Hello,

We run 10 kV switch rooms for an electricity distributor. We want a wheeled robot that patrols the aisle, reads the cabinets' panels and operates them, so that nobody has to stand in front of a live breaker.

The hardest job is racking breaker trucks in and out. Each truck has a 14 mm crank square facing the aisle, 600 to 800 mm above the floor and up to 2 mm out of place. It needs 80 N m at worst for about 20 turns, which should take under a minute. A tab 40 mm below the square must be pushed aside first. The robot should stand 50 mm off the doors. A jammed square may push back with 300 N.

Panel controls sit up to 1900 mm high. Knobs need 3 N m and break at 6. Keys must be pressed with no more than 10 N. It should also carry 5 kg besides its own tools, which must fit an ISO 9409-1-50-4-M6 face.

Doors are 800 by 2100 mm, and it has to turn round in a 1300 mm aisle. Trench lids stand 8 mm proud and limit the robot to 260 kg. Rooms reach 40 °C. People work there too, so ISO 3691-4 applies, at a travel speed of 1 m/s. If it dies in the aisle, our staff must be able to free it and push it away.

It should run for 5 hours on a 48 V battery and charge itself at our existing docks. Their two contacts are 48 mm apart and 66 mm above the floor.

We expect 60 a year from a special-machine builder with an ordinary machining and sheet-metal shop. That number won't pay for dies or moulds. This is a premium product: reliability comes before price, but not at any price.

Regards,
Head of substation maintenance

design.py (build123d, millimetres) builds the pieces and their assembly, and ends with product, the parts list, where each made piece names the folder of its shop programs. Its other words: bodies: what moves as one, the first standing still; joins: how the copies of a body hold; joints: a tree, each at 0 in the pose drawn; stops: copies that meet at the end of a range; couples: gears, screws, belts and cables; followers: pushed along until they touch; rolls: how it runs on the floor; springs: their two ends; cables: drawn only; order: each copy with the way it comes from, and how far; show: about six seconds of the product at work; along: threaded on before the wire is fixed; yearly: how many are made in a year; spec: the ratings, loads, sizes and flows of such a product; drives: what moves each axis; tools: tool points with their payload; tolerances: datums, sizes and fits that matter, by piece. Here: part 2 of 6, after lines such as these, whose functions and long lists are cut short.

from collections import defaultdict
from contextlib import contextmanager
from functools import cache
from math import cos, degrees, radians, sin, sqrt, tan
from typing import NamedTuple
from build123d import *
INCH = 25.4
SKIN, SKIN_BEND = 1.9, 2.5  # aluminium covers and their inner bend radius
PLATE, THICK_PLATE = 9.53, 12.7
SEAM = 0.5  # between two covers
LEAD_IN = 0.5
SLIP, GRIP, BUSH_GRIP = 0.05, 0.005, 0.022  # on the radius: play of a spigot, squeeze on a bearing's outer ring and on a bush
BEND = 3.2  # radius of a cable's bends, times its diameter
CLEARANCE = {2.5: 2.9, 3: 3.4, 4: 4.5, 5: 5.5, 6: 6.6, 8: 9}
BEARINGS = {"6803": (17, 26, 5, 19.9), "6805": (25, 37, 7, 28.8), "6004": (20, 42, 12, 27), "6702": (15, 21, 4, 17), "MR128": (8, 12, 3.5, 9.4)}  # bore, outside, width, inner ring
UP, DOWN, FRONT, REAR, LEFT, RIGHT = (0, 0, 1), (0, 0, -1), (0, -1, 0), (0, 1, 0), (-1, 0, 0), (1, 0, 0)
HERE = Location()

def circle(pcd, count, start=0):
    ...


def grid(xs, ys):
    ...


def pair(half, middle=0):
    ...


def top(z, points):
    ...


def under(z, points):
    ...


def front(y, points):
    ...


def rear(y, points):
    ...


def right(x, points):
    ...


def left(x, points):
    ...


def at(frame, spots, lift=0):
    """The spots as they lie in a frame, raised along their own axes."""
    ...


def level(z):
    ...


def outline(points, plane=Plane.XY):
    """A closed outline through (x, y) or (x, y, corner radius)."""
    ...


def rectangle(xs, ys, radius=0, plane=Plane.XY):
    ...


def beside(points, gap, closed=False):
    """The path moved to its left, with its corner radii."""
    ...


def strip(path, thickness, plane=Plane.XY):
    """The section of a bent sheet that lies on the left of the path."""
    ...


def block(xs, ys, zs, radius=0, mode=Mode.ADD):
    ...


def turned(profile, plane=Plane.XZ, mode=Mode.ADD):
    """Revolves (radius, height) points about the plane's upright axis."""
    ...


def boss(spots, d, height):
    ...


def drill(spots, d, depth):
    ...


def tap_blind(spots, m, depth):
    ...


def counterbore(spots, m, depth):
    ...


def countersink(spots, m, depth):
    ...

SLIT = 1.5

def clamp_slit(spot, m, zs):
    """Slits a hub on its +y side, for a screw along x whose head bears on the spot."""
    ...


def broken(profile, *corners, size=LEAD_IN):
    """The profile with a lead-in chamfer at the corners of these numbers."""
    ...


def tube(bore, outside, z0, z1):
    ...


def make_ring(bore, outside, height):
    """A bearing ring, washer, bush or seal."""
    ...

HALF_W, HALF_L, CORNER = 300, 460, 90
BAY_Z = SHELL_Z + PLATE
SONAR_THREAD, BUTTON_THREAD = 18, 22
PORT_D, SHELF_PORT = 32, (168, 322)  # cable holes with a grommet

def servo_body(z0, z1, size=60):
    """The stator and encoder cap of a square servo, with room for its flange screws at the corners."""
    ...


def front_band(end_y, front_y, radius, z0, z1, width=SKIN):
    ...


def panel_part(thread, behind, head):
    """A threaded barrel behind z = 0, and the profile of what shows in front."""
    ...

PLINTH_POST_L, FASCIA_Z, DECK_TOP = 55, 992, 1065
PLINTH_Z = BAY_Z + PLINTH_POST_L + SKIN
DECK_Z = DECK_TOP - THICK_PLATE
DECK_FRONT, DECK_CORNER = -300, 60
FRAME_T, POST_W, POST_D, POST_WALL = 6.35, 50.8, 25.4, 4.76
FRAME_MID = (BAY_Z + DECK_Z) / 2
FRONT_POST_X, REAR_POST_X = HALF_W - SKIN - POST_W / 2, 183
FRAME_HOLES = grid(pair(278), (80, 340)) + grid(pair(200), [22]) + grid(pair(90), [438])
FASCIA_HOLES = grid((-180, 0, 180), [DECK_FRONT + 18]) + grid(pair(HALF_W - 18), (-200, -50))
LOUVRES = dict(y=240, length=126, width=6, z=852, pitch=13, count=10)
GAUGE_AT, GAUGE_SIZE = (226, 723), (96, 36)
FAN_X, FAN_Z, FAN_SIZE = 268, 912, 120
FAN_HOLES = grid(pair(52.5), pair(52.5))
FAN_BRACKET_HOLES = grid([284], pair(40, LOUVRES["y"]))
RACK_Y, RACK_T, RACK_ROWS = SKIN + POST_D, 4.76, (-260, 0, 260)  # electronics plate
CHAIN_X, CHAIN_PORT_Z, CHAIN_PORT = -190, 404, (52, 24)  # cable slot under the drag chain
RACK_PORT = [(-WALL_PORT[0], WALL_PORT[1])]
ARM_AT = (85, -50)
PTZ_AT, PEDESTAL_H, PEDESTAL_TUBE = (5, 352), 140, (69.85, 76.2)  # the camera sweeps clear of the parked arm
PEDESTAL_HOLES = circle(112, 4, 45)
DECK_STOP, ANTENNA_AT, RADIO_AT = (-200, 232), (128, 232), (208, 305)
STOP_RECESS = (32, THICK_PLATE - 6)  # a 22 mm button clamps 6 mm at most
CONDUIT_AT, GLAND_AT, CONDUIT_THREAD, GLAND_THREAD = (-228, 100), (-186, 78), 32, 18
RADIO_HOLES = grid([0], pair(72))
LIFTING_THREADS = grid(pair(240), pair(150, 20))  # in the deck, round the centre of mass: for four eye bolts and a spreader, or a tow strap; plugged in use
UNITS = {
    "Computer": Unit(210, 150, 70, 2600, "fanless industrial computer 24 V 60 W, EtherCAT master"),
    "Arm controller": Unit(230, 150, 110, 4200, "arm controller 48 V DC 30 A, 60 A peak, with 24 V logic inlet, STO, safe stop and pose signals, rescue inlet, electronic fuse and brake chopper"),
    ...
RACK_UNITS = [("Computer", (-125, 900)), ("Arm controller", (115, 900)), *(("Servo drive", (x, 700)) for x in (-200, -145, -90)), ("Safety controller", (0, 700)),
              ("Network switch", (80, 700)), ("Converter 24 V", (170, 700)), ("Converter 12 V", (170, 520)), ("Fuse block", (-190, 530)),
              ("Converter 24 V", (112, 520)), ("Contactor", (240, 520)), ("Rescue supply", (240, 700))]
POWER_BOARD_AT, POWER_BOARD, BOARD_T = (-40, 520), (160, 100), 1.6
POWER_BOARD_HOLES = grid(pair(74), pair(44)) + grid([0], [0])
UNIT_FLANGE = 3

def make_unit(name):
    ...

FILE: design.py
@cache
def make_electronics_plate():
    """Drawn as seen from the door."""
    with BuildPart() as plate:
        block(pair(HALF_W - 12), pair(282, FRAME_MID), (0, RACK_T), 6)
        drill(top(RACK_T, grid(pair(FRONT_POST_X), [FRAME_MID + row for row in RACK_ROWS])), CLEARANCE[4], RACK_T)
        for name, (x, z) in RACK_UNITS:
            drill(at(Pos(x, z), top(RACK_T, UNITS[name].holes)), 4, RACK_T)
        drill(at(Pos(POWER_BOARD_AT), top(RACK_T, POWER_BOARD_HOLES)), 3, RACK_T)
        drill(top(RACK_T, RACK_PORT), PORT_D, RACK_T)
    return plate.part


@cache
def make_fan_bracket():
    """Hangs from z = 0, its flange toward +x."""
    drop = DECK_Z - FRAME_T - FAN_Z
    with BuildPart() as bracket:
        extrude(strip([(26, 0), (0, 0, SKIN_BEND + SKIN), (0, -drop - FAN_SIZE / 2 - 2)], SKIN, Plane.XZ), FAN_SIZE / 2 + 4, both=True)
        drill(top(0, [(x - FAN_X, y - LOUVRES["y"]) for x, y in FAN_BRACKET_HOLES]), CLEARANCE[4], SKIN)
        drill(right(SKIN, [(0, -drop)]), 112, SKIN)
        drill(right(SKIN, [(y, z - drop) for y, z in FAN_HOLES]), CLEARANCE[4], SKIN)
    return bracket.part


@cache
def make_fan():
    with BuildPart() as fan:
        block(pair(FAN_SIZE / 2), pair(FAN_SIZE / 2), (0, 25), 6)
        drill(top(25, [(0, 0)]), 114, 25)
        boss([HERE], 44, 23)
        with Locations(*[Rot(0, 0, 45 * k) * Pos(0, 0, 1.5) for k in range(4)]):
            Box(116, 4, 3)
        drill(top(25, FAN_HOLES), 4, 25)
    return fan.part


@cache
def make_gauge():
    w, h = GAUGE_SIZE
    with BuildPart() as gauge:
        block(pair(w / 2), pair(h / 2), (0, 2), 2)
        block(pair(w / 2 - 3.2), pair(h / 2 - 3.2), (-22, 0), 1)
        for side in (1, -1):  # sprung catches
            x = side * (w / 2 - 3.2)
            block(sorted((x - side * 3, x - side * 1.2)), pair(7), (-18, -1), mode=Mode.SUBTRACT)
            for ys in ((-7, -6), (6, 7)):
                block(sorted((x - side * 3, x)), ys, (-18, -1), mode=Mode.SUBTRACT)
            block(sorted((x - side * 3, x)), pair(7), (-1, 0), mode=Mode.SUBTRACT)
            extrude(outline([(x, -SKIN - 0.1), (x + side * 0.8, -SKIN - 0.1), (x, -8)], Plane.XZ), 6, both=True)
    return gauge.part


@cache
def make_isolator():
    with BuildPart() as isolator:
        add(panel_part(BUTTON_THREAD, 45, [(30, 0), (30, 24), (24, 26), (27, 48, 4), (0, 48)]))
        block(pair(44), pair(48), (0, 8), 14)
    return isolator.part


@cache
def make_deck():
    with BuildPart() as deck:
        extrude(outline([(-HALF_W, DECK_FRONT, DECK_CORNER), (HALF_W, DECK_FRONT, DECK_CORNER), (HALF_W, HALF_L, CORNER), (-HALF_W, HALF_L, CORNER)]), THICK_PLATE)
        countersink(top(THICK_PLATE, FRAME_HOLES + CHEEK_HOLES), 6, THICK_PLATE)
        drill(top(THICK_PLATE, FASCIA_HOLES), 4, THICK_PLATE)
        drill(top(THICK_PLATE, LIFTING_THREADS), 12, THICK_PLATE)
        drill(at(Pos(ARM_AT), top(THICK_PLATE, FOOT_HOLES)), 8, THICK_PLATE)
        drill(at(Pos(ARM_AT), top(THICK_PLATE, FOOT_DOWELS)), 6, THICK_PLATE)
        drill(at(Pos(PTZ_AT), top(THICK_PLATE, PEDESTAL_HOLES)), 5, THICK_PLATE)
        drill(at(Pos(RADIO_AT), top(THICK_PLATE, RADIO_HOLES)), 4, THICK_PLATE)
        drill(top(THICK_PLATE, [PTZ_AT, RADIO_AT]), 24, THICK_PLATE)
        drill(top(THICK_PLATE, [DECK_STOP]), BUTTON_THREAD + 0.5, THICK_PLATE)
        drill(top(THICK_PLATE, [DECK_STOP]), *STOP_RECESS)
        drill(top(THICK_PLATE, [GLAND_AT, ANTENNA_AT]), GLAND_THREAD + 0.5, THICK_PLATE)
        drill(top(THICK_PLATE, [CONDUIT_AT]), CONDUIT_THREAD + 0.5, THICK_PLATE)
    return deck.part


@cache
def make_fascia():
    with BuildPart() as fascia:
        front_band(-SEAM, DECK_FRONT, DECK_CORNER, FASCIA_Z, DECK_Z - SKIN)
    return fascia.part


@cache
def make_fascia_flange():
    with BuildPart() as flange:
        front_band(-SEAM, DECK_FRONT, DECK_CORNER, 0, SKIN, 30)
        drill(top(SKIN, FASCIA_HOLES), CLEARANCE[4], SKIN)
    return flange.part


@cache
def make_deck_stop():
    return panel_part(BUTTON_THREAD, 40, [(14, 0), (14, 12), (16, 12), (20, 21), (20, 27, 4), (0, 28)])


@cache
def make_antenna():
    return panel_part(GLAND_THREAD, 22, [(12, 0), (12, 10), (7, 16), (6, 100, 4), (0, 100)])


def fitting(thread, bore, outside, height, behind=20):
    with BuildPart() as part:
        turned([(bore / 2, -behind), (thread / 2, -behind), (thread / 2, 0), (outside / 2, 0), (outside / 2, height - 4), (bore / 2 + 1, height), (bore / 2, height)])
    return part.part


MODULE_THREAD = 25
CONDUIT_D, MODULE_CONDUIT_D = 28, 20  # drawn without their corrugations
FITTING_D, FITTING_R, FITTING_TAIL = 30, 26, 8  # the module's two elbows: outside, radius of their bend, and the straight beyond it
MODULE_ELBOW, SWIVEL_ELBOW, SWIVEL_SPIGOT = (3, 45), (6, 90), 22  # the straight before the bend, and its angle


@cache
def make_conduit_fitting():
    return fitting(CONDUIT_THREAD, CONDUIT_D + 1, 38, 34)


def elbow_mouth(neck, angle):
    return Pos(FITTING_R, 0, neck) * Rot(0, angle, 0) * Pos(-FITTING_R, 0, FITTING_TAIL)


def conduit_elbow(neck, angle):
    """Bends from the neck's end toward +x."""
    with BuildSketch(level(neck)) as section:
        Circle(FITTING_D / 2)
        Circle((MODULE_CONDUIT_D + 1) / 2, mode=Mode.SUBTRACT)
    revolve(section.sketch, Axis((FITTING_R, 0, neck), REAR), angle)
    turned(tube(MODULE_CONDUIT_D + 1, FITTING_D, -FITTING_TAIL, 0), Plane(elbow_mouth(neck, angle) * Plane.XZ.location))


@cache
def make_module_fitting():
    with BuildPart() as elbow:
        turned(tube(MODULE_CONDUIT_D + 1, MODULE_THREAD, -9, 0))
        turned(tube(MODULE_CONDUIT_D + 1, FITTING_D + 2, 0, MODULE_ELBOW[0]))
        conduit_elbow(*MODULE_ELBOW)
    return elbow.part


@cache
def make_swivel_base():
    with BuildPart() as base:
        turned(tube(SWIVEL_SPIGOT + 0.2, MODULE_THREAD, -9, 0))
        turned(tube(SWIVEL_SPIGOT + 0.2, FITTING_D + 2, 0, SWIVEL_ELBOW[0] - 0.2))
    return base.part


@cache
def make_swivel_elbow():
    with BuildPart() as elbow:
        turned(tube(MODULE_CONDUIT_D, SWIVEL_SPIGOT, -8, SWIVEL_ELBOW[0]))
        conduit_elbow(*SWIVEL_ELBOW)
    return elbow.part


@cache
def make_gland():
    return fitting(GLAND_THREAD, 12, 21, 8)


@cache
def make_radio():
    with BuildPart() as radio:
        block(pair(52), pair(80), (0, UNIT_FLANGE), 4)
        block(pair(52), pair(64), (UNIT_FLANGE, 24))
        with Locations((0, 0, 28)), GridLocations(14, 0, 8, 1):
            Box(6, 128, 8)
        block(pair(1), (-64, -63), (UNIT_FLANGE, 24), mode=Mode.SUBTRACT)  # seam of its case
        boss(front(-64, grid((18, 38), [14])), 10, 6)  # capped sockets
        drill(top(UNIT_FLANGE, RADIO_HOLES), CLEARANCE[4], UNIT_FLANGE)
    return radio.part


# Pan-tilt camera
PTZ_TILT, PTZ_AXIS_H, PTZ_BASE_H, PTZ_HALF = 20, 172, 62, 78
PTZ_HOLES = circle(96, 4)


@cache
def make_pedestal():
    with BuildPart() as pedestal:
        turned(tube(*PEDESTAL_TUBE, FRAME_T, PEDESTAL_H - FRAME_T))
    return pedestal.part


@cache
def make_pedestal_flange():
    with BuildPart() as flange:
        boss([HERE], 126, FRAME_T)
        drill(top(FRAME_T, [(0, 0)]), 40, FRAME_T)
        drill(top(FRAME_T, PEDESTAL_HOLES), CLEARANCE[5], FRAME_T)
    return flange.part


@cache
def make_pedestal_head():
    with BuildPart() as flange:
        extrude(outline([(x, y, 10) for x, y in circle(124, 4)]), FRAME_T)
        drill(top(FRAME_T, [(0, 0)]), 40, FRAME_T)
        drill(top(FRAME_T, PTZ_HOLES), CLEARANCE[5], FRAME_T)
    return flange.part


@cache
def make_camera_base():
    with BuildPart() as base:
        turned([(0, 0), (57, 0), (57, 9), (41, 9), (41, PTZ_BASE_H), (20, PTZ_BASE_H), (20, PTZ_BASE_H + 20), (0, PTZ_BASE_H + 20)])
        drill(top(9, PTZ_HOLES), 5, 9)
    return base.part


@cache
def make_camera_body():
    with BuildPart() as body:
        extrude(outline([(-46, PTZ_BASE_H + 0.2), (46, PTZ_BASE_H + 0.2), (46, PTZ_AXIS_H + 46, 45), (-46, PTZ_AXIS_H + 46, 45)], Plane.XZ), 39, both=True)
        fillet(body.edges().filter_by(Plane.XZ).filter_by(lambda edge: edge.center().Z > PTZ_BASE_H + 1), 8)
        drill(under(PTZ_BASE_H, [(0, 0)]), 40.1, 20.1)
        drill(rear(39, [(0, PTZ_AXIS_H)]), 30.1, 78)
    return body.part


@cache
def make_camera_heads():
    """Daylight and thermal camera on the tilt shaft, looking along +x, each under a sun shield."""
    with BuildPart() as heads:
        for y in pair(PTZ_HALF):
            extrude(rectangle(pair(38.5, y), pair(44), 24, Plane.YZ.offset(-78)), 150)
        fillet(heads.faces().filter_by(Plane.YZ).group_by(Axis.X)[0].edges(), 14)
        for y in pair(PTZ_HALF):
            extrude(strip([(y + 38.5, 14), (y + 38.5, 48, 26), (y - 38.5, 48, 26), (y - 38.5, 14)], 5, Plane.YZ.offset(-50)), 136)
        boss(rear(-PTZ_HALF, [(0, 0)]), 30, 2 * PTZ_HALF)
    return heads.part


@cache
def make_camera_window():
    with BuildPart() as window:
        boss([HERE], 50, 2)
    return window.part


# ======================================================================================================
# Lift, feed and racking spindle. Their plates are drawn flat: x across the robot, y upward, z to the front.
# ======================================================================================================
MAST_Y, MAST_HALF, CHEEK_DEPTH = -135, 116, 119
MAST_BACK = MAST_Y + THICK_PLATE
CHEEK_X = MAST_HALF - THICK_PLATE / 2
CHEEK_YS = (20, 60, 100)
CHEEK_HOLES = grid(pair(CHEEK_X), [MAST_BACK + y for y in CHEEK_YS])
CHEEK_ROWS = [FRAME_MID + 150 * k for k in range(-2, 3)]
MAST_WINDOW, BELT_NOTCH = (pair(65), (466, 534)), (28, 412)
CHEEK_WINDOW = ((20, 92), (426, 596))  # the lift's motor comes out through it
RAIL_W, RAIL_H, RAIL_PITCH, RAIL_BORE = 15, 15, 60, 5.3  # size 15 profile rail
CARRIAGE_W, CARRIAGE_L, CARRIAGE_H, CARRIAGE_SPAN = 34, 61, 28, 66
END_STOP_D, END_STOP_H = 10, 20
CARRIAGE_HOLES = grid(pair(13), pair(13))
SADDLE_T = 20.5
SADDLE_HOLES = [(x, y + middle) for middle in pair(CARRIAGE_SPAN) for x, y in CARRIAGE_HOLES]
SLIDE_GAP = CARRIAGE_H + SADDLE_T
SCREW_D, SCREW_LEAD, SCREW_H, JOURNAL_D, SCREW_TAIL = 16, 5, 25, 12, 36  # 1605 ball screw: fixed in a BK12 block at its driven end, floating at the other
THREAD_L, DRIVE_D, BLOCK_SPACER, LOCK_NUT = 14, 10, 5, (19, 8)  # BK12 end: behind the block M12 x 1 for its spacer and lock nut (across flats, thickness), then the pulley's seat
BLOCK_L, BLOCK_HALF, BLOCK_FOOT, BLOCK_HOLES = 25, 30, 32.5, grid(pair(23), pair(6.5))
DATUM_D, DATUM_H = 4, 3.5  # the carriages pass over these dowels
NUT_D, NUT_BLOCK_L, NUT_BLOCK_HALF = 28, 40, 26
NUT_HOLES, NUT_BLOCK_HOLES = circle(38, 4, 45), grid(pair(20), pair(12))
PULLEY_TEETH, PULLEY_D, BELT_W, BELT_T = 20, 30.7, 10, 2  # HTD 5M
BELT_MID = THREAD_L + BELT_W / 2 + 0.5  # the screw's pulley stands against the end of the thread
SERVO_HOLES, SERVO_PILOT, SERVO_SHAFT, SERVO_SHAFT_L = circle(70, 4, 45), 50, 14, 30  # 60 mm servo flange
BELT_TAKE_UP = 1  # a slide's motor shifts in its mount, on M4 screws in its 5.5 holes, to tighten the belt
MODULE_Z = 785


class Slide(NamedTuple):
    """A screw-driven slide in its own frame: it runs along y and is driven from its -y end."""
    rail_x: float
    rail_holes: int
    rail_middle: float
    rail_length: float
    screw_ends: tuple
    carriage: float
    belt_centres: float
    travel: tuple

    @property
    def rail_screws(self):
        return [RAIL_PITCH * (k - (self.rail_holes - 1) / 2) for k in range(self.rail_holes)]

    @property
    def blocks(self):
        return (self.screw_ends[0] - BLOCK_L / 2, self.screw_ends[1] + BLOCK_L / 2)

    @property
    def rail_spots(self):
        return grid(pair(self.rail_x), [self.rail_middle + y for y in self.rail_screws])

    @property
    def block_spots(self):
        return [(x, y + middle) for middle in self.blocks for x, y in BLOCK_HOLES]

    @property
    def saddle_spots(self):
        return [(x + rail, y + self.carriage) for rail in pair(self.rail_x) for x, y in SADDLE_HOLES]

    @property
    def stop_spots(self):
        reach = CARRIAGE_SPAN + CARRIAGE_L / 2 + END_STOP_D / 2
        return grid(pair(self.rail_x - RAIL_W / 2 - 6), (self.carriage + self.travel[0] - reach, self.carriage + self.travel[1] + reach))

    @property
    def datum_spots(self):
        """Dowels that the master rail and both bearing blocks are pushed against; the second rail is trued by running the slide."""
        return grid([self.rail_x + RAIL_W / 2 + DATUM_D / 2], pair(self.rail_length / 2 - 45, self.rail_middle)) + grid([BLOCK_HALF + DATUM_D / 2], self.blocks)

    @property
    def nut_spots(self):
        return [(x, y + self.carriage) for x, y in NUT_BLOCK_HOLES]


LIFT = Slide(94, 11, 730, 630, (447, 925), MODULE_Z, 85, (-214, 69))  # its stops leave 25 for a finger (ISO 13854) over the plinth and under the fascia
FEED = Slide(50, 8, 28, 444, (-220, 220), -82, 70, (0, 200))
ACROSS = Pos(0, MODULE_Z) * Rot(0, 0, -90)  # the feed's frame on the cross plate
CROSS_X, CROSS_HALF = (-245, 250), 87
SENSOR_W, SENSOR_REACH = 14, 13  # reach: how far before the end stop
LIFT_SENSOR_GAP, FEED_SENSOR_GAP = 1, 1.5  # they sense the lift's aluminium nut block at 2 mm, and the feed's steel carriages at 4
LIFT_SENSORS = grid([NUT_BLOCK_HALF + LIFT_SENSOR_GAP + SENSOR_W / 2], [LIFT.carriage + end + way * (NUT_BLOCK_L / 2 - SENSOR_REACH) for end, way in zip(LIFT.travel, (-1, 1))])
FEED_SENSORS = grid([FEED.carriage + end + way * (CARRIAGE_SPAN + CARRIAGE_L / 2 - SENSOR_REACH) for end, way in zip(FEED.travel, (-1, 1))],
                    [MODULE_Z + FEED.rail_x + CARRIAGE_W / 2 + FEED_SENSOR_GAP + SENSOR_W / 2])
LIFT_SENSOR_LEADS, FEED_SENSOR_LEADS = [(x, z + 26) for x, z in LIFT_SENSORS], [(x + way * 24, z) for (x, z), way in zip(FEED_SENSORS, (1, -1))]
JUNCTION_AT = (-186, 719)  # behind the cross plate
JUNCTION_PORT = Pos(0, 16, UNITS["Junction box"].height)  # in its lid
SWIVEL_DROOP, SWIVEL_DROOPS = 60, (95, 15)  # the conduit leaves it so far under the level: as it hangs now, and at most and least
LIFT_MOUNT_Z = LIFT.screw_ends[0] - BLOCK_L
LIFT_MOUNT_HOLES = grid(pair(42), [LIFT_MOUNT_Z - PLATE / 2])
FEED_MOTOR_BACK = 42  # behind the face of the cross plate
FEED_MOTOR_Z = MODULE_Z + sqrt(FEED.belt_centres**2 - (FEED_MOTOR_BACK + SCREW_H) ** 2)
FEED_MOUNT_SPREAD = 28
FEED_MOUNT_ZS = pair(FEED_MOUNT_SPREAD, FEED_MOTOR_Z)
GUARD_R, GUARD_T, GUARD_HOLES = 20.5, 2.5, grid(pair(30), [0])  # over the feed's belt
LIFT_GUARD_HOLES = grid(pair(38), [396])
CHAIN_W, CHAIN_T, CHAIN_R, CHAIN_LINK, CHAIN_POST_L = 46, 20, 48, 30, 60  # its moving end stands on two posts behind the cross plate
CHAIN_Y = MAST_Y - SLIDE_GAP + CHAIN_POST_L + 2 * CHAIN_R + CHAIN_T
CHAIN_END_Z, CHAIN_LOOP_Z, CHAIN_RUN_Z = 850, 910, 720  # the moving end, the middle of the bend, and the top of the run that never leaves the guide
CHAIN_SCREWS = grid(pair(10), [10])
CHAIN_POSTS = [(CHAIN_X + x, CHAIN_END_Z + z) for x, z in CHAIN_SCREWS]
CHAIN_FOOT_THREADS = rear(0, CHAIN_SCREWS)
CHAIN_END_THREADS = front(-2 * CHAIN_R - CHAIN_T, [(x, z + CHAIN_END_Z - PLINTH_Z) for x, z in CHAIN_SCREWS])
GUIDE_ZS = (620, 775, 930)

SPINDLE_Z, SPINDLE_H = 768, 35  # its axis: above the floor, and off the feed plate
GEARBOX_X, HEAD_X = 22, 122
HEAD_FACE = HEAD_X + THICK_PLATE
COVER_DEPTH, COVER_T, COVER_EDGE = 82, 3, 18
COVER = [(HEAD_X, 676), (HEAD_X, 898), (2, 898, 20), (-30, 858, 8), (-190, 858, 34), (-190, 718, 12), (-148, 676, 12)]
RIBBED = [(-200, 660), (-88, 660), (-88, 688, 20), (-64, 763, 10), (32, 763, 5), (53, 812), (-200, 812)]
RIB_ZS = (723, 736, 749, 762, 775, 788, 801)
COVER_SCREWS = rear(898, grid([70], [-PLATE / 2])) + rear(858, grid([-120], [-PLATE / 2])) + front(676, grid((-40, 80), [-PLATE / 2]))
MOTOR_COVER_SCREWS = front(676, grid([-118], [-PLATE / 2])) + left(-190, grid([785], [-PLATE / 2]))
COVER_POSTS, COVER_POST_L = grid((-40, 100), [724]), 75  # spacers from the feed plate to the two screws in the cover's face
MODULE_PORT = (740, 36)  # conduit, in the left end of the cover
HEAD_SCREW_ZS = (690, 730, 806, 845, 884)
SLEEVE_D, SLEEVE_L, SLEEVE_FLANGE = 52, 37, 6
SLEEVE_HOLES = circle(62, 4, 45)
CHUCK_X, CHUCK_D, SOCKET_TIP, SOCKET_D = (152, 192, 217), 56, 287, 26
# The socket floats: its ball head and cross pin drive it as a universal joint, and it gives 12 along its axis and 3.2 to each side at its tip
BALL_D, BORE_D, PIN_X, PIN_D, PIN_L, SOCKET_TRAVEL, SOCKET_TILT = 28, 32, 196, 8, 40, 12, 2
PIN_SLOT = PIN_D + 0.2
SPRING_X, BORE_X, PLUNGER_X, CENTRING_D, CENTRING_W = 148, 158, 172, 38, 10
SPRING_WIRE, SPRING_D = 1.5, 20
PLUNGER_RIM, PLUNGER_NOTCH = PIN_X + 3, (10, 8.5)  # width and depth; the pin passes through it
COUPLING_D, COUPLING_L, SPINDLE_D, SPINDLE_TAIL = 66, 67, 20, 24
GEARBOX_SHAFT, GEARBOX_SHAFT_L, FLAT_GAP = 16, 37, 4
KEY_L, GEARBOX_KEY, SPINDLE_KEY = 20, (5, 3), (6, 3.5)  # DIN 6885 A: width and height, and depth in the shaft
RACKING_SQUARE, SQUARE_PLAY, SQUARE_DEPTH = 14, 0.6, 20  # the breaker truck's crank square; the play lets the socket lean on it
FUNNEL_D, FUNNEL_ANGLE = 25, 30  # it catches the square's corners, 19.8 across
EYE_Z, EYE_THREAD = 850, 32
TONGUE_Z, TONGUE_X, TONGUE_T, TONGUE_BEND, TONGUE_STROKE = 694, 240, 4.76, 5, 70
TONGUE_RODS, TONGUE_SCREWS, TONGUE_HOLES = pair(10, SPINDLE_H), pair(21, SPINDLE_H), grid(pair(10), [0])


def across(points):
    return [(y, MODULE_Z - x) for x, y in points]


@cache
def make_mast_plate():
    half, high = BELT_NOTCH
    with BuildPart() as plate:
        extrude(outline([(-MAST_HALF, BAY_Z), (-half, BAY_Z), (-half, high, 8), (half, high, 8), (half, BAY_Z), (MAST_HALF, BAY_Z), (MAST_HALF, DECK_Z), (-MAST_HALF, DECK_Z)]), -THICK_PLATE)
        block(*MAST_WINDOW, (-THICK_PLATE, 0), 8, Mode.SUBTRACT)
        drill(top(0, LIFT.rail_spots + LIFT.stop_spots + LIFT_SENSORS), 4, THICK_PLATE)
        drill(top(0, LIFT.datum_spots), DATUM_D, THICK_PLATE)
        drill(top(0, LIFT_SENSOR_LEADS), 10, THICK_PLATE)
        drill(top(0, LIFT.block_spots), 6, THICK_PLATE)
        drill(top(0, LIFT_GUARD_HOLES), 3, THICK_PLATE)
        counterbore(top(0, grid(pair(CHEEK_X), CHEEK_ROWS) + LIFT_MOUNT_HOLES), 5, THICK_PLATE)
    return plate.part


@cache
def make_mast_cheek():
    """Drawn flat: x toward the rear, y upward."""
    with BuildPart() as cheek:
        block((0, CHEEK_DEPTH), (BAY_Z, DECK_Z), pair(THICK_PLATE / 2))
        tap_blind(left(0, grid(CHEEK_ROWS, [0])), 5, 12)
        tap_blind(front(BAY_Z, grid(CHEEK_YS, [0])) + rear(DECK_Z, grid(CHEEK_YS, [0])), 6, 15)
    return cheek.part


@cache
def make_left_mast_cheek():
    with BuildPart() as cheek:
        add(make_mast_cheek())
        block(*CHEEK_WINDOW, pair(THICK_PLATE / 2), 10, Mode.SUBTRACT)
        drill(top(THICK_PLATE / 2, grid([CHEEK_DEPTH / 2 + 30], GUIDE_ZS)), 4, THICK_PLATE)
    return cheek.part


@cache
def make_rail(slide):
    with BuildPart() as rail:
        half = RAIL_W / 2
        side = [(half, 0), (half, 6), (half - 1.5, 7.5), (half - 1.5, 10), (half, 11.5), (half, RAIL_H)]
        extrude(outline(side + [(-x, z) for x, z in side[::-1]], Plane.XZ), slide.rail_length / 2, both=True)
        drill(top(RAIL_H, grid([0], slide.rail_screws)), CLEARANCE[4], RAIL_H)
        drill(top(RAIL_H, grid([0], slide.rail_screws)), 7.5, RAIL_BORE)
    return rail.part


@cache
def make_carriage():
    half, wing = RAIL_W / 2 + 0.05, CARRIAGE_W / 2
    side = [(half, RAIL_H + 0.05), (half, 11.45), (half - 1.5, 9.95), (half - 1.5, 7.55), (half, 6.05), (half, 4.3), (wing, 4.3), (wing, CARRIAGE_H)]
    with BuildPart() as carriage:
        extrude(outline(side + [(-x, z) for x, z in side[::-1]], Plane.XZ), CARRIAGE_L / 2, both=True)
        for ys in ((-CARRIAGE_L, -20), (20, CARRIAGE_L)):  # the end caps are lower
            block(pair(wing), ys, (CARRIAGE_H - 1, CARRIAGE_H), mode=Mode.SUBTRACT)
        drill(top(CARRIAGE_H, CARRIAGE_HOLES), 4, 5)
    return carriage.part


@cache
def make_end_stop():
    with BuildPart() as stop:
        turned([(0, -6), (2, -6), (2, 0), (END_STOP_D / 2, 0), (END_STOP_D / 2, END_STOP_H, 1), (0, END_STOP_H)])
    return stop.part


@cache
def make_saddle():
    with BuildPart() as saddle:
        block(pair(CARRIAGE_W / 2), pair(CARRIAGE_SPAN + 20), (0, SADDLE_T), 2)
        drill(top(SADDLE_T, SADDLE_HOLES), CLEARANCE[4], SADDLE_T)
    return saddle.part


def flat(d, depth, z0, z1):
    """A driving flat on the +x side of a shaft."""
    block((d / 2 - depth, d), pair(d), (z0, z1), mode=Mode.SUBTRACT)


@cache
def make_ball_screw(slide):
    """Along z from the shoulder at its driven end."""
    length, thread, end = slide.screw_ends[1] - slide.screw_ends[0], -BLOCK_L - THREAD_L, -BLOCK_L - SCREW_TAIL
    with BuildPart() as screw:
        turned([(0, end), (DRIVE_D / 2, end), (DRIVE_D / 2, thread), (JOURNAL_D / 2, thread), (JOURNAL_D / 2, 0), (SCREW_D / 2, 0), (SCREW_D / 2, length),
                (JOURNAL_D / 2, length), (JOURNAL_D / 2, length + BLOCK_L), (0, length + BLOCK_L)])
        flat(DRIVE_D, 1, end, thread - 8)
    return screw.part


@cache
def make_block_ring():
    """The inner rings of the fixed block's bearings with their spacer, which the lock nut draws against the screw's shoulder."""
    with BuildPart() as ring:
        turned(tube(JOURNAL_D, 18, -BLOCK_SPACER, BLOCK_L))
    return ring.part


@cache
def make_lock_nut():
    with BuildPart() as nut:
        block(pair(LOCK_NUT[0] / 2), pair(LOCK_NUT[0] / 2), (-LOCK_NUT[1], 0), 4)
        drill([HERE], JOURNAL_D, LOCK_NUT[1])
    return nut.part


@cache
def make_ball_nut():
    """Its flange bears on z = 0, its body lies below."""
    with BuildPart() as nut:
        turned([(SCREW_D / 2 + 0.05, -38), (NUT_D / 2 - 0.02, -38), (NUT_D / 2 - 0.02, 0), (24, 0), (24, 10), (SCREW_D / 2 + 0.05, 10)])
        for ys in ((20, 30), (-30, -20)):
            block(pair(30), ys, (0, 10), mode=Mode.SUBTRACT)
        drill(top(10, NUT_HOLES), CLEARANCE[5], 10)
    return nut.part


NUT_BLOCK_TOP = SLIDE_GAP - SCREW_H


@cache
def make_nut_block():
    """Bored along z; its -y face bears on the moving plate."""
    with BuildPart() as housing:
        block(pair(NUT_BLOCK_HALF), (-NUT_BLOCK_TOP, 20), (-NUT_BLOCK_L, 0), 2)
        turned(broken([(0, 0), (NUT_D / 2 + LEAD_IN, 0), (NUT_D / 2, -LEAD_IN), (NUT_D / 2, -NUT_BLOCK_L), (0, -NUT_BLOCK_L)]), mode=Mode.SUBTRACT)
        tap_blind(top(0, NUT_HOLES), 5, 12)
        tap_blind(front(-NUT_BLOCK_TOP, [(x, y - NUT_BLOCK_L / 2) for x, y in NUT_BLOCK_HOLES]), 5, 10)
    return housing.part


@cache
def make_bearing_block():
    with BuildPart() as housing:
        side = [(BLOCK_HALF, 0), (BLOCK_HALF, BLOCK_FOOT), (17, BLOCK_FOOT), (17, 43)]
        extrude(outline(side + [(-x, z) for x, z in side[::-1]], Plane.XZ), BLOCK_L / 2, both=True)
        drill(rear(BLOCK_L / 2, [(0, SCREW_H)]), 18.1, BLOCK_L)
        drill(top(BLOCK_FOOT, BLOCK_HOLES), CLEARANCE[6], BLOCK_FOOT)
    return housing.part


@cache
def make_pulley(bore, flanged):
    """Along z about the middle of its belt; the hub with the set screw lies below. The belt slides on over the end that has no flange."""
    with BuildPart() as pulley:
        half = BELT_W / 2 + 0.5
        end = [(18, half), (18, half + 1), (bore / 2, half + 1)] if flanged else [(bore / 2, half)]
        turned([(bore / 2, -half - 9), (13, -half - 9), (13, -half - 1), (18, -half - 1), (18, -half), (PULLEY_D / 2, -half), (PULLEY_D / 2, half), *end])
        drill(top(half, circle(PULLEY_D - 1, PULLEY_TEETH)), 3, 2 * half)
        drill(right(13, [(0, -half - 5)]), 4, 13)
    return pulley.part


@cache
def make_belt(slide):
    with BuildPart() as belt:
        with BuildSketch():
            SlotCenterToCenter(slide.belt_centres, PULLEY_D + 2 * BELT_T)
            SlotCenterToCenter(slide.belt_centres, PULLEY_D, mode=Mode.SUBTRACT)
        extrude(amount=BELT_W / 2, both=True)
    return belt.part


@cache
def make_slide_motor():
    with BuildPart() as motor:
        block(pair(30), pair(30), (-7, 0), 4)
        servo_body(-116, -7)
        boss([HERE], SERVO_PILOT - 0.04, 3)
        drill(top(3, [(0, 0)]), SERVO_SHAFT + 0.1, 23)
        drill(top(0, SERVO_HOLES), CLEARANCE[5], 7)
    return motor.part


@cache
def make_slide_motor_shaft():
    with BuildPart() as shaft:
        boss(top(-19.9, [(0, 0)]), SERVO_SHAFT, 19.9 + SERVO_SHAFT_L)
        flat(SERVO_SHAFT, 1, 5, SERVO_SHAFT_L)
    return shaft.part


def motor_mount(reach, hole_spread):
    """A plate round a servo's pilot that stands on its -y edge."""
    block(pair(hole_spread + 7), (-reach, 34), (0, PLATE), 3)
    drill(top(PLATE, [(0, 0)]), SERVO_PILOT + 2 * BELT_TAKE_UP, PLATE)
    drill(top(PLATE, SERVO_HOLES), 4, PLATE)


LIFT_MOUNT_REACH = LIFT.belt_centres - SCREW_H - THICK_PLATE


@cache
def make_lift_motor_mount():
    with BuildPart() as mount:
        motor_mount(LIFT_MOUNT_REACH, LIFT_MOUNT_HOLES[1][0])
        tap_blind(front(-LIFT_MOUNT_REACH, [(x, PLATE / 2) for x, _ in LIFT_MOUNT_HOLES]), 5, 12)
    return mount.part


@cache
def make_feed_motor_mount():
    with BuildPart() as mount:
        motor_mount(FEED_MOTOR_BACK, FEED_MOUNT_SPREAD)
        drill(top(PLATE, grid(pair(FEED_MOUNT_SPREAD), [PLATE / 2 - FEED_MOTOR_BACK])), CLEARANCE[4], PLATE)
        drill(top(PLATE, GUARD_HOLES), 3, PLATE)
    return mount.part


@cache
def make_belt_guard():
    """About the feed motor's axis; it stands on the motor's mount."""
    pulleys, height = [(0, 0), (MODULE_Z - FEED_MOTOR_Z, -FEED_MOTOR_BACK - SCREW_H)], SCREW_TAIL - PLATE + 1
    middle = Vector(pulleys[1]) / 2
    with BuildPart() as guard:
        with BuildSketch() as ears:
            SlotCenterToCenter(2 * GUARD_HOLES[1][0], 10)
        extrude(ears.sketch, GUARD_T)
        with BuildSketch() as outside:
            SlotCenterPoint(middle, pulleys[1], 2 * (GUARD_R + GUARD_T))
        extrude(outside.sketch, height + GUARD_T)
        fillet(guard.faces().sort_by(Axis.Z)[-1].edges(), GUARD_T)
        with BuildSketch() as room:
            SlotCenterPoint(middle, pulleys[1], 2 * GUARD_R)
        extrude(room.sketch, height, mode=Mode.SUBTRACT)
        drill(top(GUARD_T, GUARD_HOLES), CLEARANCE[3], GUARD_T)
    return guard.part


@cache
def make_lift_belt_guard():
    """Stands round the screw's pulley, under its bearing block; its ears lie on y = 0."""
    ear, half, reach = LIFT_GUARD_HOLES[1][0] + 6, BELT_NOTCH[0], SCREW_H + GUARD_R
    with BuildPart() as guard:
        extrude(strip([(ear, 0), (half, 0, 4), (half, -reach, 14), (-half, -reach, 14), (-half, 0, 4), (-ear, 0)], GUARD_T, level(BAY_Z + 1)), LIFT_MOUNT_Z - BAY_Z - 2)
        drill(front(-GUARD_T, LIFT_GUARD_HOLES), CLEARANCE[3], GUARD_T)
    return guard.part


@cache
def make_limit_switch():
    with BuildPart() as switch:
        block(pair(SENSOR_W / 2), pair(14), (0, 14), 2)
        drill(top(14, [(0, 0)]), CLEARANCE[4], 14)
    return switch.part


@cache
def make_cross_plate():
    with BuildPart() as plate:
        block(CROSS_X, pair(CROSS_HALF, MODULE_Z), (-PLATE, 0), 2)
        counterbore(top(0, LIFT.saddle_spots), 4, PLATE)
        counterbore(top(0, LIFT.nut_spots), 5, PLATE)
        drill(top(0, across(FEED.rail_spots + FEED.stop_spots) + FEED_SENSORS), 4, PLATE)
        drill(at(Pos(JUNCTION_AT) * Rot(0, 0, 90), top(0, UNITS["Junction box"].holes)), 4, PLATE)
        drill(top(0, FEED_SENSOR_LEADS), 10, PLATE)
        drill(top(0, across(FEED.block_spots)), 6, PLATE)
        drill(top(0, across(FEED.datum_spots)), DATUM_D, PLATE)
        counterbore(top(0, CHAIN_POSTS), 4, PLATE)
        tap_blind(left(CROSS_X[0], grid(FEED_MOUNT_ZS, [-PLATE / 2])), 4, 10)
    return plate.part


@cache
def make_junction_box():
    unit = UNITS["Junction box"]
    with BuildPart() as box:
        add(make_unit("Junction box"))
        block(pair(unit.width / 2), pair(unit.length / 2), (UNIT_FLANGE, unit.height))
        drill([JUNCTION_PORT], MODULE_THREAD, 10)
    return box.part


@cache
def make_chain_guide():
    """A channel on the left cheek that the drag chain stands in; drawn in plan, upright."""
    x0, x1 = -MAST_HALF, CHAIN_X - 34
    with BuildPart() as guide:
        extrude(strip([(x1, CHAIN_Y - CHAIN_T), (x1, CHAIN_Y, SKIN_BEND), (x0 - SKIN, CHAIN_Y, SKIN_BEND), (x0 - SKIN, CHAIN_Y - 36)], SKIN, level(PLINTH_Z)), FASCIA_Z - PLINTH_Z)
        drill(right(x0, grid([MAST_BACK + CHEEK_DEPTH / 2 + 30], GUIDE_ZS)), CLEARANCE[4], SKIN)
        drill(at(Pos(CHAIN_X, CHAIN_Y, PLINTH_Z), front(0, CHAIN_SCREWS)), CLEARANCE[4], SKIN)
    return guide.part

# The drag chain is one, screwed to the guide at its foot and to the lift at its other end. Its links roll through the bend;
# it is drawn as a fixed and a moving half that slide past each other
@cache
def make_drag_chain():
    """The run in the guide, from its fixed end; its back is on y = 0."""
    length = CHAIN_RUN_Z - PLINTH_Z
    with BuildPart() as chain:
        for x in pair(CHAIN_W / 2 - 1.5):
            block(pair(1.5, x), (-CHAIN_T, 0), (0, length))
        with Locations(*[(0, y, CHAIN_LINK * (k + 0.5)) for k in range(1, int(length / CHAIN_LINK)) for y in pair(CHAIN_T / 2 - 2, -CHAIN_T / 2)]):
            Box(CHAIN_W - 2, 2, CHAIN_LINK / 2)
        block(pair(CHAIN_W / 2), (-5, 0), (0, 20))  # end bracket, with a comb that the cables are tied to
        drill(CHAIN_FOOT_THREADS, 4, 5)
    return chain.part


@cache
def make_drag_chain_loop():
    """Up from the run in the guide, over the bend and down to the moving end."""
    start, loop, end = (z - PLINTH_Z for z in (CHAIN_RUN_Z - LIFT.travel[1], CHAIN_LOOP_Z, CHAIN_END_Z))
    outer, half, inner_bar = CHAIN_R + CHAIN_T / 2, CHAIN_W / 2 + 3.2, Pos(0, -CHAIN_T / 2 - 1.2)
    rising = [Pos(0, -CHAIN_T / 2, loop - CHAIN_LINK * (k + 0.5)) for k in range(int((loop - start) / CHAIN_LINK))]
    bend = [Pos(0, -outer, loop) * Rot(36 * (k + 0.5), 0, 0) * Pos(0, CHAIN_R) for k in range(1, 5)]
    falling = [Pos(0, -outer - CHAIN_R, loop - CHAIN_LINK / 2) * Rot(180, 0, 0)]
    with BuildPart() as chain:
        for x in pair(half - 1.5):
            extrude(strip([(0, start), (0, loop + outer, outer), (-2 * outer, loop + outer, outer), (-2 * outer, end)], CHAIN_T + 3, Plane.YZ.offset(x)), 1.5, both=True)
        with Locations(*[link * inner_bar for link in rising + bend + falling], *[link * Pos(0, CHAIN_T / 2 - 2) for link in bend + falling]):
            Box(2 * half - 2, 2, CHAIN_LINK / 2)
        block(pair(half), (-2 * outer, 6 - 2 * outer), (end, end + 20))  # end bracket and comb
        drill(CHAIN_END_THREADS, 4, 6)
    return chain.part


def cover_outline(inset, z):
    path = beside(COVER, inset, True)
    return outline([(HEAD_X + (inset > 0), *point[1:]) if k < 2 else point for k, point in enumerate(path)], level(z))


@cache
def make_feed_plate():
    with BuildPart() as plate:
        extrude(outline([(HEAD_X, *point[1:]) if k < 2 else point for k, point in enumerate(beside(COVER, COVER_T + 0.3, True))]), -PLATE)
        counterbore(top(0, across(FEED.saddle_spots)), 4, PLATE)
        counterbore(top(0, across(FEED.nut_spots)), 5, PLATE)
        countersink(under(-PLATE, GEARBOX_FEET), 6, PLATE)
        drill(top(0, COVER_POSTS), 3, PLATE)
        tap_blind(right(HEAD_X, grid(HEAD_SCREW_ZS, [-PLATE / 2])), 5, 10)
        tap_blind(at(HERE, COVER_SCREWS + MOTOR_COVER_SCREWS, -COVER_T - 0.3), 3, 8)
    return plate.part


GEARBOX_FEET = grid([GEARBOX_X + THICK_PLATE / 2], pair(36, SPINDLE_Z))


@cache
def make_gearbox_bracket():
    """About the spindle's axis; it stands on its -y edge."""
    with BuildPart() as bracket:
        extrude(outline([(-44, -SPINDLE_H), (44, -SPINDLE_H), (34, 33, 6), (-34, 33, 6)]), THICK_PLATE)
        drill(top(THICK_PLATE, [(0, 0)]), SERVO_PILOT, THICK_PLATE)
        counterbore(top(THICK_PLATE, SERVO_HOLES), 5, THICK_PLATE)
        tap_blind(front(-SPINDLE_H, [(z - SPINDLE_Z, THICK_PLATE / 2) for _, z in GEARBOX_FEET]), 6, 13)
    return bracket.part


@cache
def make_spindle_motor():
    with BuildPart() as motor:
        block(pair(30), pair(30), (-12, 0), 4)
        boss(under(-12, [(0, 0)]), 59, 50)
        block(pair(30), pair(30), (-80, -62), 4)
        servo_body(-172, -80)
        boss([HERE], SERVO_PILOT - 0.04, 3)
        drill(top(3, [(0, 0)]), GEARBOX_SHAFT + 0.1, 23)
        drill(top(0, SERVO_HOLES), 5, 12)
    return motor.part


def key_top(d, key):
    """How far a shaft's key stands from its axis."""
    return d / 2 - key[1] + key[0]


def key_solid(d, key, z, mode=Mode.ADD):
    """A round-ended key, or its seat, on the +x side of a shaft."""
    with BuildSketch(Plane.YZ.offset(d / 2 - key[1])) as plan_view:
        with Locations((0, z)):
            SlotOverall(KEY_L, key[0], rotation=90)
    extrude(plan_view.sketch, key[0], mode=mode)


@cache
def make_spindle_motor_output():
    with BuildPart() as shaft:
        boss(top(-19.9, [(0, 0)]), GEARBOX_SHAFT, 19.9 + GEARBOX_SHAFT_L)
        key_solid(GEARBOX_SHAFT, GEARBOX_KEY, GEARBOX_SHAFT_L - KEY_L / 2 - 2)
    return shaft.part


SLEEVE_BACK = HEAD_FACE + SLEEVE_FLANGE - SLEEVE_L
COUPLING_X, KEY_X = SLEEVE_BACK - COUPLING_L, SLEEVE_BACK - SPINDLE_TAIL / 2
COUPLING_HUBS = [(GEARBOX_SHAFT, GEARBOX_KEY, (0, 24)), (SPINDLE_D, SPINDLE_KEY, (COUPLING_L - SPINDLE_TAIL - 1, COUPLING_L))]
# The slit steel hubs carry the torque by friction: an M8 of 12.9 pulls 26 kN, which holds 100 N m on the smaller shaft. The keys only clock them.
COUPLING_SCREWS, COUPLING_SLITS = right(8, grid([19], (10, COUPLING_L - 11.5))), ((0, 21), (44, COUPLING_L))


@cache
def make_coupling():
    radius = COUPLING_D / 2
    folds = [(radius - (2, 8)[k % 2], 23.5 + 1.5 * k) for k in range(13)]
    (near, _, (_, z0)), (far, _, (z1, _)) = COUPLING_HUBS
    with BuildPart() as coupling:
        turned([(near / 2 + 0.01, 0), (radius, 0), (radius, 22), *folds, (radius, 43), (radius, COUPLING_L - 2), (13.5, COUPLING_L - 2), (13.5, COUPLING_L),
                (far / 2 + 0.01, COUPLING_L), (far / 2 + 0.01, z1), (23, z1), (23, z0), (near / 2 + 0.01, z0)])
        for d, key, zs in COUPLING_HUBS:
            block((0, key_top(d, key) + 0.3), pair(key[0] / 2 + 0.01), zs, mode=Mode.SUBTRACT)
        for spot, zs, root in zip(COUPLING_SCREWS, COUPLING_SLITS, (COUPLING_SLITS[0][1] - SLIT, COUPLING_SLITS[1][0])):
            clamp_slit(spot, 8, zs)
            block(pair(radius), (4, radius), (root, root + SLIT), mode=Mode.SUBTRACT)
    return coupling.part


@cache
def make_spindle_key():
    with BuildPart() as key:
        key_solid(SPINDLE_D, SPINDLE_KEY, KEY_X)
    return key.part


@cache
def make_head_plate():
    """The dark end of the module, drawn flat: x from the face of the feed plate to the rear, y upward."""
    low, high = COVER[0][1], COVER[1][1]
    with BuildPart() as plate:
        x0, x1 = pair(15, -SPINDLE_H)
        notch = [(x0, low, 1), (x0, TONGUE_Z + 7, 6), (x1, TONGUE_Z + 7, 6), (x1, low, 1)]  # for the tongue's rods
        extrude(outline([(PLATE, low, 2), (PLATE, high, 2), (-COVER_DEPTH, high, COVER_EDGE), (-COVER_DEPTH, low, COVER_EDGE), *notch]), THICK_PLATE)
        drill(top(THICK_PLATE, [(-SPINDLE_H, SPINDLE_Z)]), SLEEVE_D, THICK_PLATE)
        drill(at(Pos(-SPINDLE_H, SPINDLE_Z), top(THICK_PLATE, SLEEVE_HOLES)), 4, THICK_PLATE)
        drill(top(THICK_PLATE, [(-SPINDLE_H - 3, EYE_Z)]), EYE_THREAD + 0.5, THICK_PLATE)
        drill(top(THICK_PLATE, [(-h, TONGUE_Z) for h in TONGUE_SCREWS]), CLEARANCE[4], THICK_PLATE)
        drill(top(THICK_PLATE, grid([PLATE / 2], HEAD_SCREW_ZS)), CLEARANCE[5], THICK_PLATE)
    return plate.part


@cache
def make_bearing_sleeve():
    """Its flange bears on z = 0."""
    _, outside, width, _ = BEARINGS["6004"]
    seat, back = outside - 2 * GRIP, SLEEVE_FLANGE - SLEEVE_L
    with BuildPart() as sleeve:
        turned(broken([(seat / 2, back), (SLEEVE_D / 2 - 0.02, back), (SLEEVE_D / 2 - 0.02, 0), (36, 0), (36, SLEEVE_FLANGE), (seat / 2, SLEEVE_FLANGE),
                       (seat / 2, SLEEVE_FLANGE - width), (18, SLEEVE_FLANGE - width), (18, back + width), (seat / 2, back + width)], 0, 1, 4, 5))
        drill(top(SLEEVE_FLANGE, SLEEVE_HOLES), CLEARANCE[4], SLEEVE_FLANGE)
    return sleeve.part


@cache
def make_spindle():
    """Along z, which counts as x does in the robot."""
    (x0, x1, x2), tail, collar = CHUCK_X, SLEEVE_BACK - SPINDLE_TAIL, HEAD_FACE + SLEEVE_FLANGE
    with BuildPart() as spindle:
        turned(broken([(0, tail), (SPINDLE_D / 2, tail), (SPINDLE_D / 2, collar), (13, collar), (13, x0), (22, x0), (CHUCK_D / 2, x0 + 8), (CHUCK_D / 2, x1), (21, x1), (21, x2), (CENTRING_D / 2, x2),
                       (CENTRING_D / 2, x2 - CENTRING_W), (BORE_D / 2, x2 - CENTRING_W), (BORE_D / 2, BORE_X), (SPRING_D / 2 + 0.5, BORE_X), (SPRING_D / 2 + 0.5, SPRING_X), (0, SPRING_X)], 1, 7, 9, 12, size=1))
        key_solid(SPINDLE_D, SPINDLE_KEY, KEY_X, Mode.SUBTRACT)
        with BuildSketch(Plane.YZ):
            with Locations((0, PIN_X - SOCKET_TRAVEL / 2)):
                SlotCenterToCenter(SOCKET_TRAVEL, PIN_SLOT, rotation=90)
        extrude(amount=CHUCK_D, both=True, mode=Mode.SUBTRACT)
    return spindle.part


def socket_blank():
    ball, shank, pilot = BALL_D / 2, SOCKET_D / 2, RACKING_SQUARE / 2 + 0.5
    land, throat, floor = ball - 0.04, SOCKET_TIP - (FUNNEL_D / 2 - pilot) / tan(radians(FUNNEL_ANGLE)), SOCKET_TIP - SQUARE_DEPTH - 6

    def on_ball(radius, side):
        return (radius, PIN_X + side * sqrt(ball**2 - radius**2))

    with BuildPart() as blank:
        with BuildSketch(Plane.XZ):
            with BuildLine():
                Polyline(on_ball(shank, 1), (shank, SOCKET_TIP), (FUNNEL_D / 2, SOCKET_TIP), (pilot, throat), (pilot, floor), (0, floor), (0, on_ball(7, -1)[1]), on_ball(7, -1))
                RadiusArc(on_ball(7, -1), on_ball(land, -1), -ball)
                Line(on_ball(land, -1), on_ball(land, 1))
                RadiusArc(on_ball(land, 1), on_ball(shank, 1), -ball)
            make_face()
        revolve(axis=Axis.Z)
    return blank.part


@cache
def make_socket():
    half = (RACKING_SQUARE + SQUARE_PLAY) / 2
    with BuildPart() as socket:
        add(socket_blank())
        block(pair(half), pair(half), (SOCKET_TIP - SQUARE_DEPTH, SOCKET_TIP), mode=Mode.SUBTRACT)
        drill(right(BALL_D / 2, [(0, PIN_X)]), PIN_D, BALL_D)
    return socket.part


def plunger_blank():
    outside, cup, pocket, apex = BORE_D / 2 - 0.08, BALL_D / 2 + SLIP, SPRING_D / 2 + 0.5, PIN_X - BALL_D / 2 * sqrt(2)
    with BuildPart() as blank:
        turned(broken([(7.5, PLUNGER_X), (pocket, PLUNGER_X), (pocket, PLUNGER_X - 1.5), (outside, PLUNGER_X - 1.5), (outside, PLUNGER_RIM), (cup, PLUNGER_RIM), (cup, apex + cup), (7.5, apex + 7.5)], 3, 5))
    return blank.part


@cache
def make_socket_plunger():
    """It slides in the spindle, and carries the spring's push to the socket's ball, which lies in its cup on a 90 degree seat."""
    width, depth = PLUNGER_NOTCH
    with BuildPart() as plunger:
        add(plunger_blank())
        block(pair(BORE_D), pair(width / 2), (PLUNGER_RIM - depth, PLUNGER_RIM), mode=Mode.SUBTRACT)
    return plunger.part


def make_centring_ring():
    """Soft foam round the shank: it holds the idle socket on the axis, and yields to a few newtons at its tip."""
    return make_ring(SOCKET_D - 0.4, CENTRING_D, CENTRING_W)


def make_socket_spring():
    return make_ring(SPRING_D - 2 * SPRING_WIRE, SPRING_D, PLUNGER_X - SPRING_X)


@cache
def make_socket_camera():
    return panel_part(EYE_THREAD, 52, [(37, 0), (37, 4, 2), (17, 4), (14, 1.5), (0, 1.5)])


@cache
def make_tongue_slide():
    """Along -z from the back of the head plate; x lies across its two rods."""
    with BuildPart() as case:
        block(pair(26), pair(11), (-86, 0), 2)
        drill(top(0, [(h - SPINDLE_H, 0) for h in TONGUE_RODS]), 8.1, 86)
        drill(top(0, [(h - SPINDLE_H, 0) for h in TONGUE_SCREWS]), 4, 10)
    return case.part


@cache
def make_tongue_rods():
    reach = TONGUE_X - HEAD_X
    with BuildPart() as rods:
        boss(top(-30, [(h - SPINDLE_H, 0) for h in TONGUE_RODS]), 8, reach + 20)
        block(pair(16), pair(10), (reach - 12, reach), 2)
        drill(top(reach, TONGUE_HOLES), 4, 10)
    return rods.part


@cache
def make_tongue():
    """Pushes the shutter of the earthing switch aside; drawn on the end of the rods."""
    with BuildPart() as tongue:
        extrude(strip([(-9, 0), (17, 0, TONGUE_BEND + TONGUE_T), (37, 20, TONGUE_BEND + TONGUE_T), (37, 60)], TONGUE_T, Plane.YZ), 22, both=True)
        drill(top(TONGUE_T, TONGUE_HOLES), CLEARANCE[4], TONGUE_T)
    return tongue.part


@cache
def cover_body(inset):
    """The module's outer form, or with an inset the room in it."""
    with BuildPart() as body:
        extrude(cover_outline(inset, -PLATE - (inset > 0)), PLATE + (inset > 0) + COVER_DEPTH - inset)
        fillet(body.faces().sort_by(Axis.Z)[-1].edges().filter_by(lambda edge: edge.center().X < HEAD_X - 1), COVER_EDGE - 7 - inset)
    return body.part


@cache
def make_module_cover():
    with BuildPart() as cover:
        add(cover_body(0))
        add(cover_body(COVER_T), mode=Mode.SUBTRACT)
        extrude(outline(beside(RIBBED, -0.4, True)), 2 * COVER_DEPTH, both=True, mode=Mode.SUBTRACT)
        drill(COVER_SCREWS, CLEARANCE[3], COVER_T)
        boss(top(COVER_POST_L, COVER_POSTS), 9, COVER_DEPTH - COVER_POST_L)
        drill(top(COVER_DEPTH, COVER_POSTS), CLEARANCE[3], COVER_DEPTH - COVER_POST_L)
    return cover.part


@cache
def make_motor_cover():
    """The ribbed part of the module's shell, over the spindle motor."""
    with BuildPart() as cover:
        add(cover_body(0))
        add(cover_body(COVER_T), mode=Mode.SUBTRACT)
        extrude(outline(RIBBED), 2 * COVER_DEPTH, both=True, mode=Mode.INTERSECT)
        for z in RIB_ZS:
            block((-200, HEAD_X), pair(2, z), (COVER_DEPTH - 1.4, COVER_DEPTH + 1), mode=Mode.SUBTRACT)
        drill(MOTOR_COVER_SCREWS, CLEARANCE[3], COVER_T)
        drill(left(COVER[4][0] - 1, [MODULE_PORT]), MODULE_THREAD + 0.6, COVER_T + 4)
    return cover.part


# ======================================================================================================
# Arm. A joint is drawn along z from the face of its housing: the output lies below, the cap above,
# ======================================================================================================
class Plug(NamedTuple):
    """A spigot and its socket, locked by six radial countersunk screws; their uneven spacing lets it go together one way only, and their cones clock it."""
    d: float
    depth: float
    m: int
    wall: float


class BusPlug(NamedTuple):
    """A right-angle header with its plug in it: the cable leaves it level with the board, at half its height."""
    name: str
    width: float
    height: float
    header: tuple  # behind the middle of its pins, and from there to its mouth
    plug: float  # what stands out of the mouth
    pins: tuple  # rows and columns, about their middle
    pin_hole: float
    pegs: tuple


class Motor(NamedTuple):
    """What the joints on one size of motor shaft share."""
    name: str
    bearing: str
    shaft_bore: float
    tube: tuple  # centre tube, bore and outside
    tube_seat: tuple  # in the output flange, diameter and length
    tube_bearing: str  # carries its free end in the motor shaft
    brake: tuple  # diameter, length, screw circle
    board: float
    board_bore: float
    notch: tuple  # in the board, for the cable to the branch: its distance from the axis, and its radius
    post_circle: float
    bus: BusPlug
    cable: float
    lead: float  # the motor's three wires in their sleeve
    wire_hole: tuple  # they are soldered into the board: diameter and pitch

    @property
    def tail_d(self):
        """The ends of the shaft, which carry the flats."""
        return BEARINGS[self.bearing][0] - 1

    @property
    def plugs(self):
        """Where the leads of motor and brake meet the drive board."""
        brake = self.brake[0] / 2
        return {"motor": (0, brake + self.lead / 2 + 0.5), "brake": circle(2 * brake - 2.4, 1, 128)[0]}

    @property
    def wire_holes(self):
        x, y = self.plugs["motor"]
        return grid((x, *pair(self.wire_hole[1], x)), [y])

    @property
    def bus_headers(self):
        """The middles of their pins."""
        return [mouth * Pos(-self.bus.plug - self.bus.header[1], 0) for mouth in self.bus_plugs.values()]

    @property
    def bus_reach(self):
        """From a bus plug to where its cable goes down: room for one quarter bend."""
        return max(BEND * self.cable + 0.8, 15.5)

    @property
    def bus_plugs(self):
        """Where the cables leave the two bus plugs, along x: one to the centre tube, one to the notch."""
        back = Pos(-self.bus_reach, 0)
        return {"branch": Pos(self.notch[0], 0) * Rot(0, 0, 26) * back, "through": Rot(0, 0, 40) * back}

    @property
    def tie_holes(self):
        """A tie holds the cable that twists, ahead of its plug, so that the crimps lie still."""
        return [tuple(spot.position)[:2] for spot in at(self.bus_plugs["through"], top(0, grid([2.5], pair(self.cable / 2 + TIE_HOLE / 2))))]


class Size(NamedTuple):
    name: str
    radius: float
    wall: float
    branch_z: float
    slant_z: float  # where the cap's slanted seat crosses the axis
    length: float
    gap: float  # dust seal
    rim: float  # the output flange's bright edge
    plug: Plug
    reducer: int
    flange_d: float
    flange_z: tuple  # the reducer's flange, and the seat of the motor can behind it
    ledge_z: float
    ring_screws: tuple  # circle, thread
    output: tuple  # hub diameter, screw circle, thread
    cup_z: float
    can_d: float
    stator: tuple  # outside, bore, length
    motor: Motor

    @property
    def drop(self):
        return self.gap + self.rim

    @property
    def bearing_w(self):
        return BEARINGS[self.motor.bearing][2]

    @property
    def shaft_d(self):
        return BEARINGS[self.motor.bearing][0]

    @property
    def bearing_z(self):
        return self.cup_z + 3

    @property
    def stator_z(self):
        return self.bearing_z + self.bearing_w + 3

    @property
    def can_end(self):
        return self.stator_z + self.stator[2] + 3

    @property
    def plate_top(self):
        return self.can_end + self.bearing_w + 2

    @property
    def encoder_z(self):
        return self.plate_top + self.motor.brake[1] + 1

    @property
    def board_z(self):
        return self.plate_top + self.motor.brake[1] + ENCODER_ROOM

    @property
    def post_l(self):
        return int(self.length - CAP_BOSS - self.board_z - BOARD_T)

    @property
    def ring_holes(self):
        return circle(self.ring_screws[0], 12, 15)

    @property
    def output_holes(self):
        return circle(self.output[1], 8)

    @property
    def dowel(self):
        return circle(self.output[1], 1, 22.5)

    @property
    def can_holes(self):
        return circle((self.can_d + self.stator[0]) / 2, 3)

    @property
    def post_holes(self):
        return circle(self.motor.post_circle, 3, 60)

    @property
    def brake_holes(self):
        return circle(self.motor.brake[2], 3, 30)

    @property
    def lead_at(self):
        """Where the motor's leads leave the stator."""
        return self.motor.plugs["motor"]


ENCODER_H, ENCODER_ROOM, TIE_HOLE = 11, 15, 2.5
# Each encoder ring stands on a shim. With the board's spacers in, a depth gauge from their tops to the ring must read 3 +- 0.05:
# the shim is chosen to give that, and so the air gap of 0.6, before the ring is bonded and the board hides it.
SHIM_T, AIR_GAP = 0.5, 0.6
MINI_FIT = BusPlug("Mini-Fit Jr 2 x 4", 18, 10.4, (4.1, 16.7), 11.6, (pair(2.75), (*pair(2.1), *pair(6.3))), 1.8, ((10.05,), pair(6.3)))
MICRO_FIT = BusPlug("Micro-Fit 3.0 2 x 3", 12.7, 8, (2.3, 10.4), 7.7, (pair(1.5), (-3, 0, 3)), 1, ((5.8,), (0,)))
PEG_HOLE = 3
BIG_MOTOR = Motor("Big", "6805", 20, (5 / 8 * INCH - 3.3, 5 / 8 * INCH), (14.5, 29), "6702", (60, 20, 52), 110, 21, (49, 12), 74, MINI_FIT, 6, 4, (1.6, 7))
WRIST_MOTOR = Motor("Wrist", "6803", 11, (3 / 8 * INCH - 3.3, 3 / 8 * INCH), (8, 16), "MR128", (42, 15, 35), 76, 14, (35.5, 8), 55, MICRO_FIT, 4, 3, (1.15, 4.6))
SHOULDER = Size("Shoulder", 75, 5, 80, 139, 180, 4, 8, Plug(132, 14, 6, 9), 32, 136, (7, 15, 20), 34, (124, 5), (84, 62, 8), 42, 100, (85, 52, 36), BIG_MOTOR)
ELBOW = Size("Elbow", 61, 4.5, 66, 116, 156, 3, 7, Plug(108, 13, 5, 8), 25, 108, (6, 13, 17), 29, (98, 4), (66, 50, 6), 34, 84, (70, 42, 28), BIG_MOTOR)
WRIST = Size("Wrist", 45, 4, 46, 82, 119, 3, 5, Plug(78, 10, 4, 6), 17, 79, (4, 9, 13), 22, (71, 3), (48, 37, 4), 23, 62, (50, 30, 20), WRIST_MOTOR)
UPPER_PLUG = Plug(88, 14, 5, 8)
CAP_SLANT, CAP_T, CAP_TAPER, CAP_BOSS, CAST_STOCK = 21, 2.5, 5, 6, 2
RATIO = 100
PILOT_D, PILOT_L, FLAT, LEAD_HOLE = 26, 3, 0.6, 7.5
CLOCKING_HOLE = 4.03  # the pilot centres an output flange; its 4 mm dowel only clocks it, and has play
NOSE_WALL, TUBE_GRIP = 3.5, 0.015  # the output flange's nose, and its squeeze on the centre tube's radius
UPPER_ARM, FOREARM = 570, 480
UPPER_TUBE, FORE_TUBE = (93.6, 101.6), (76.55, 82.55)  # bore and outside
COLLAR, LAP, LINK_PIN_D, LINK_PIN_Z = 4, 30, 4, 8  # the ends that are bonded into the tubes, each clocked by a dowel
LOCK_ANGLES = (30, 90, 140, 220, 270, 330)
TUBE_BOND, BOND = 0.15, 0.04  # on the radius: room for epoxy in a drawn tube, and for retaining compound between turned faces
END_FLOAT, SEAL_SQUEEZE = 0.2, 0.15  # of the motor shaft; share of the dust seal's height
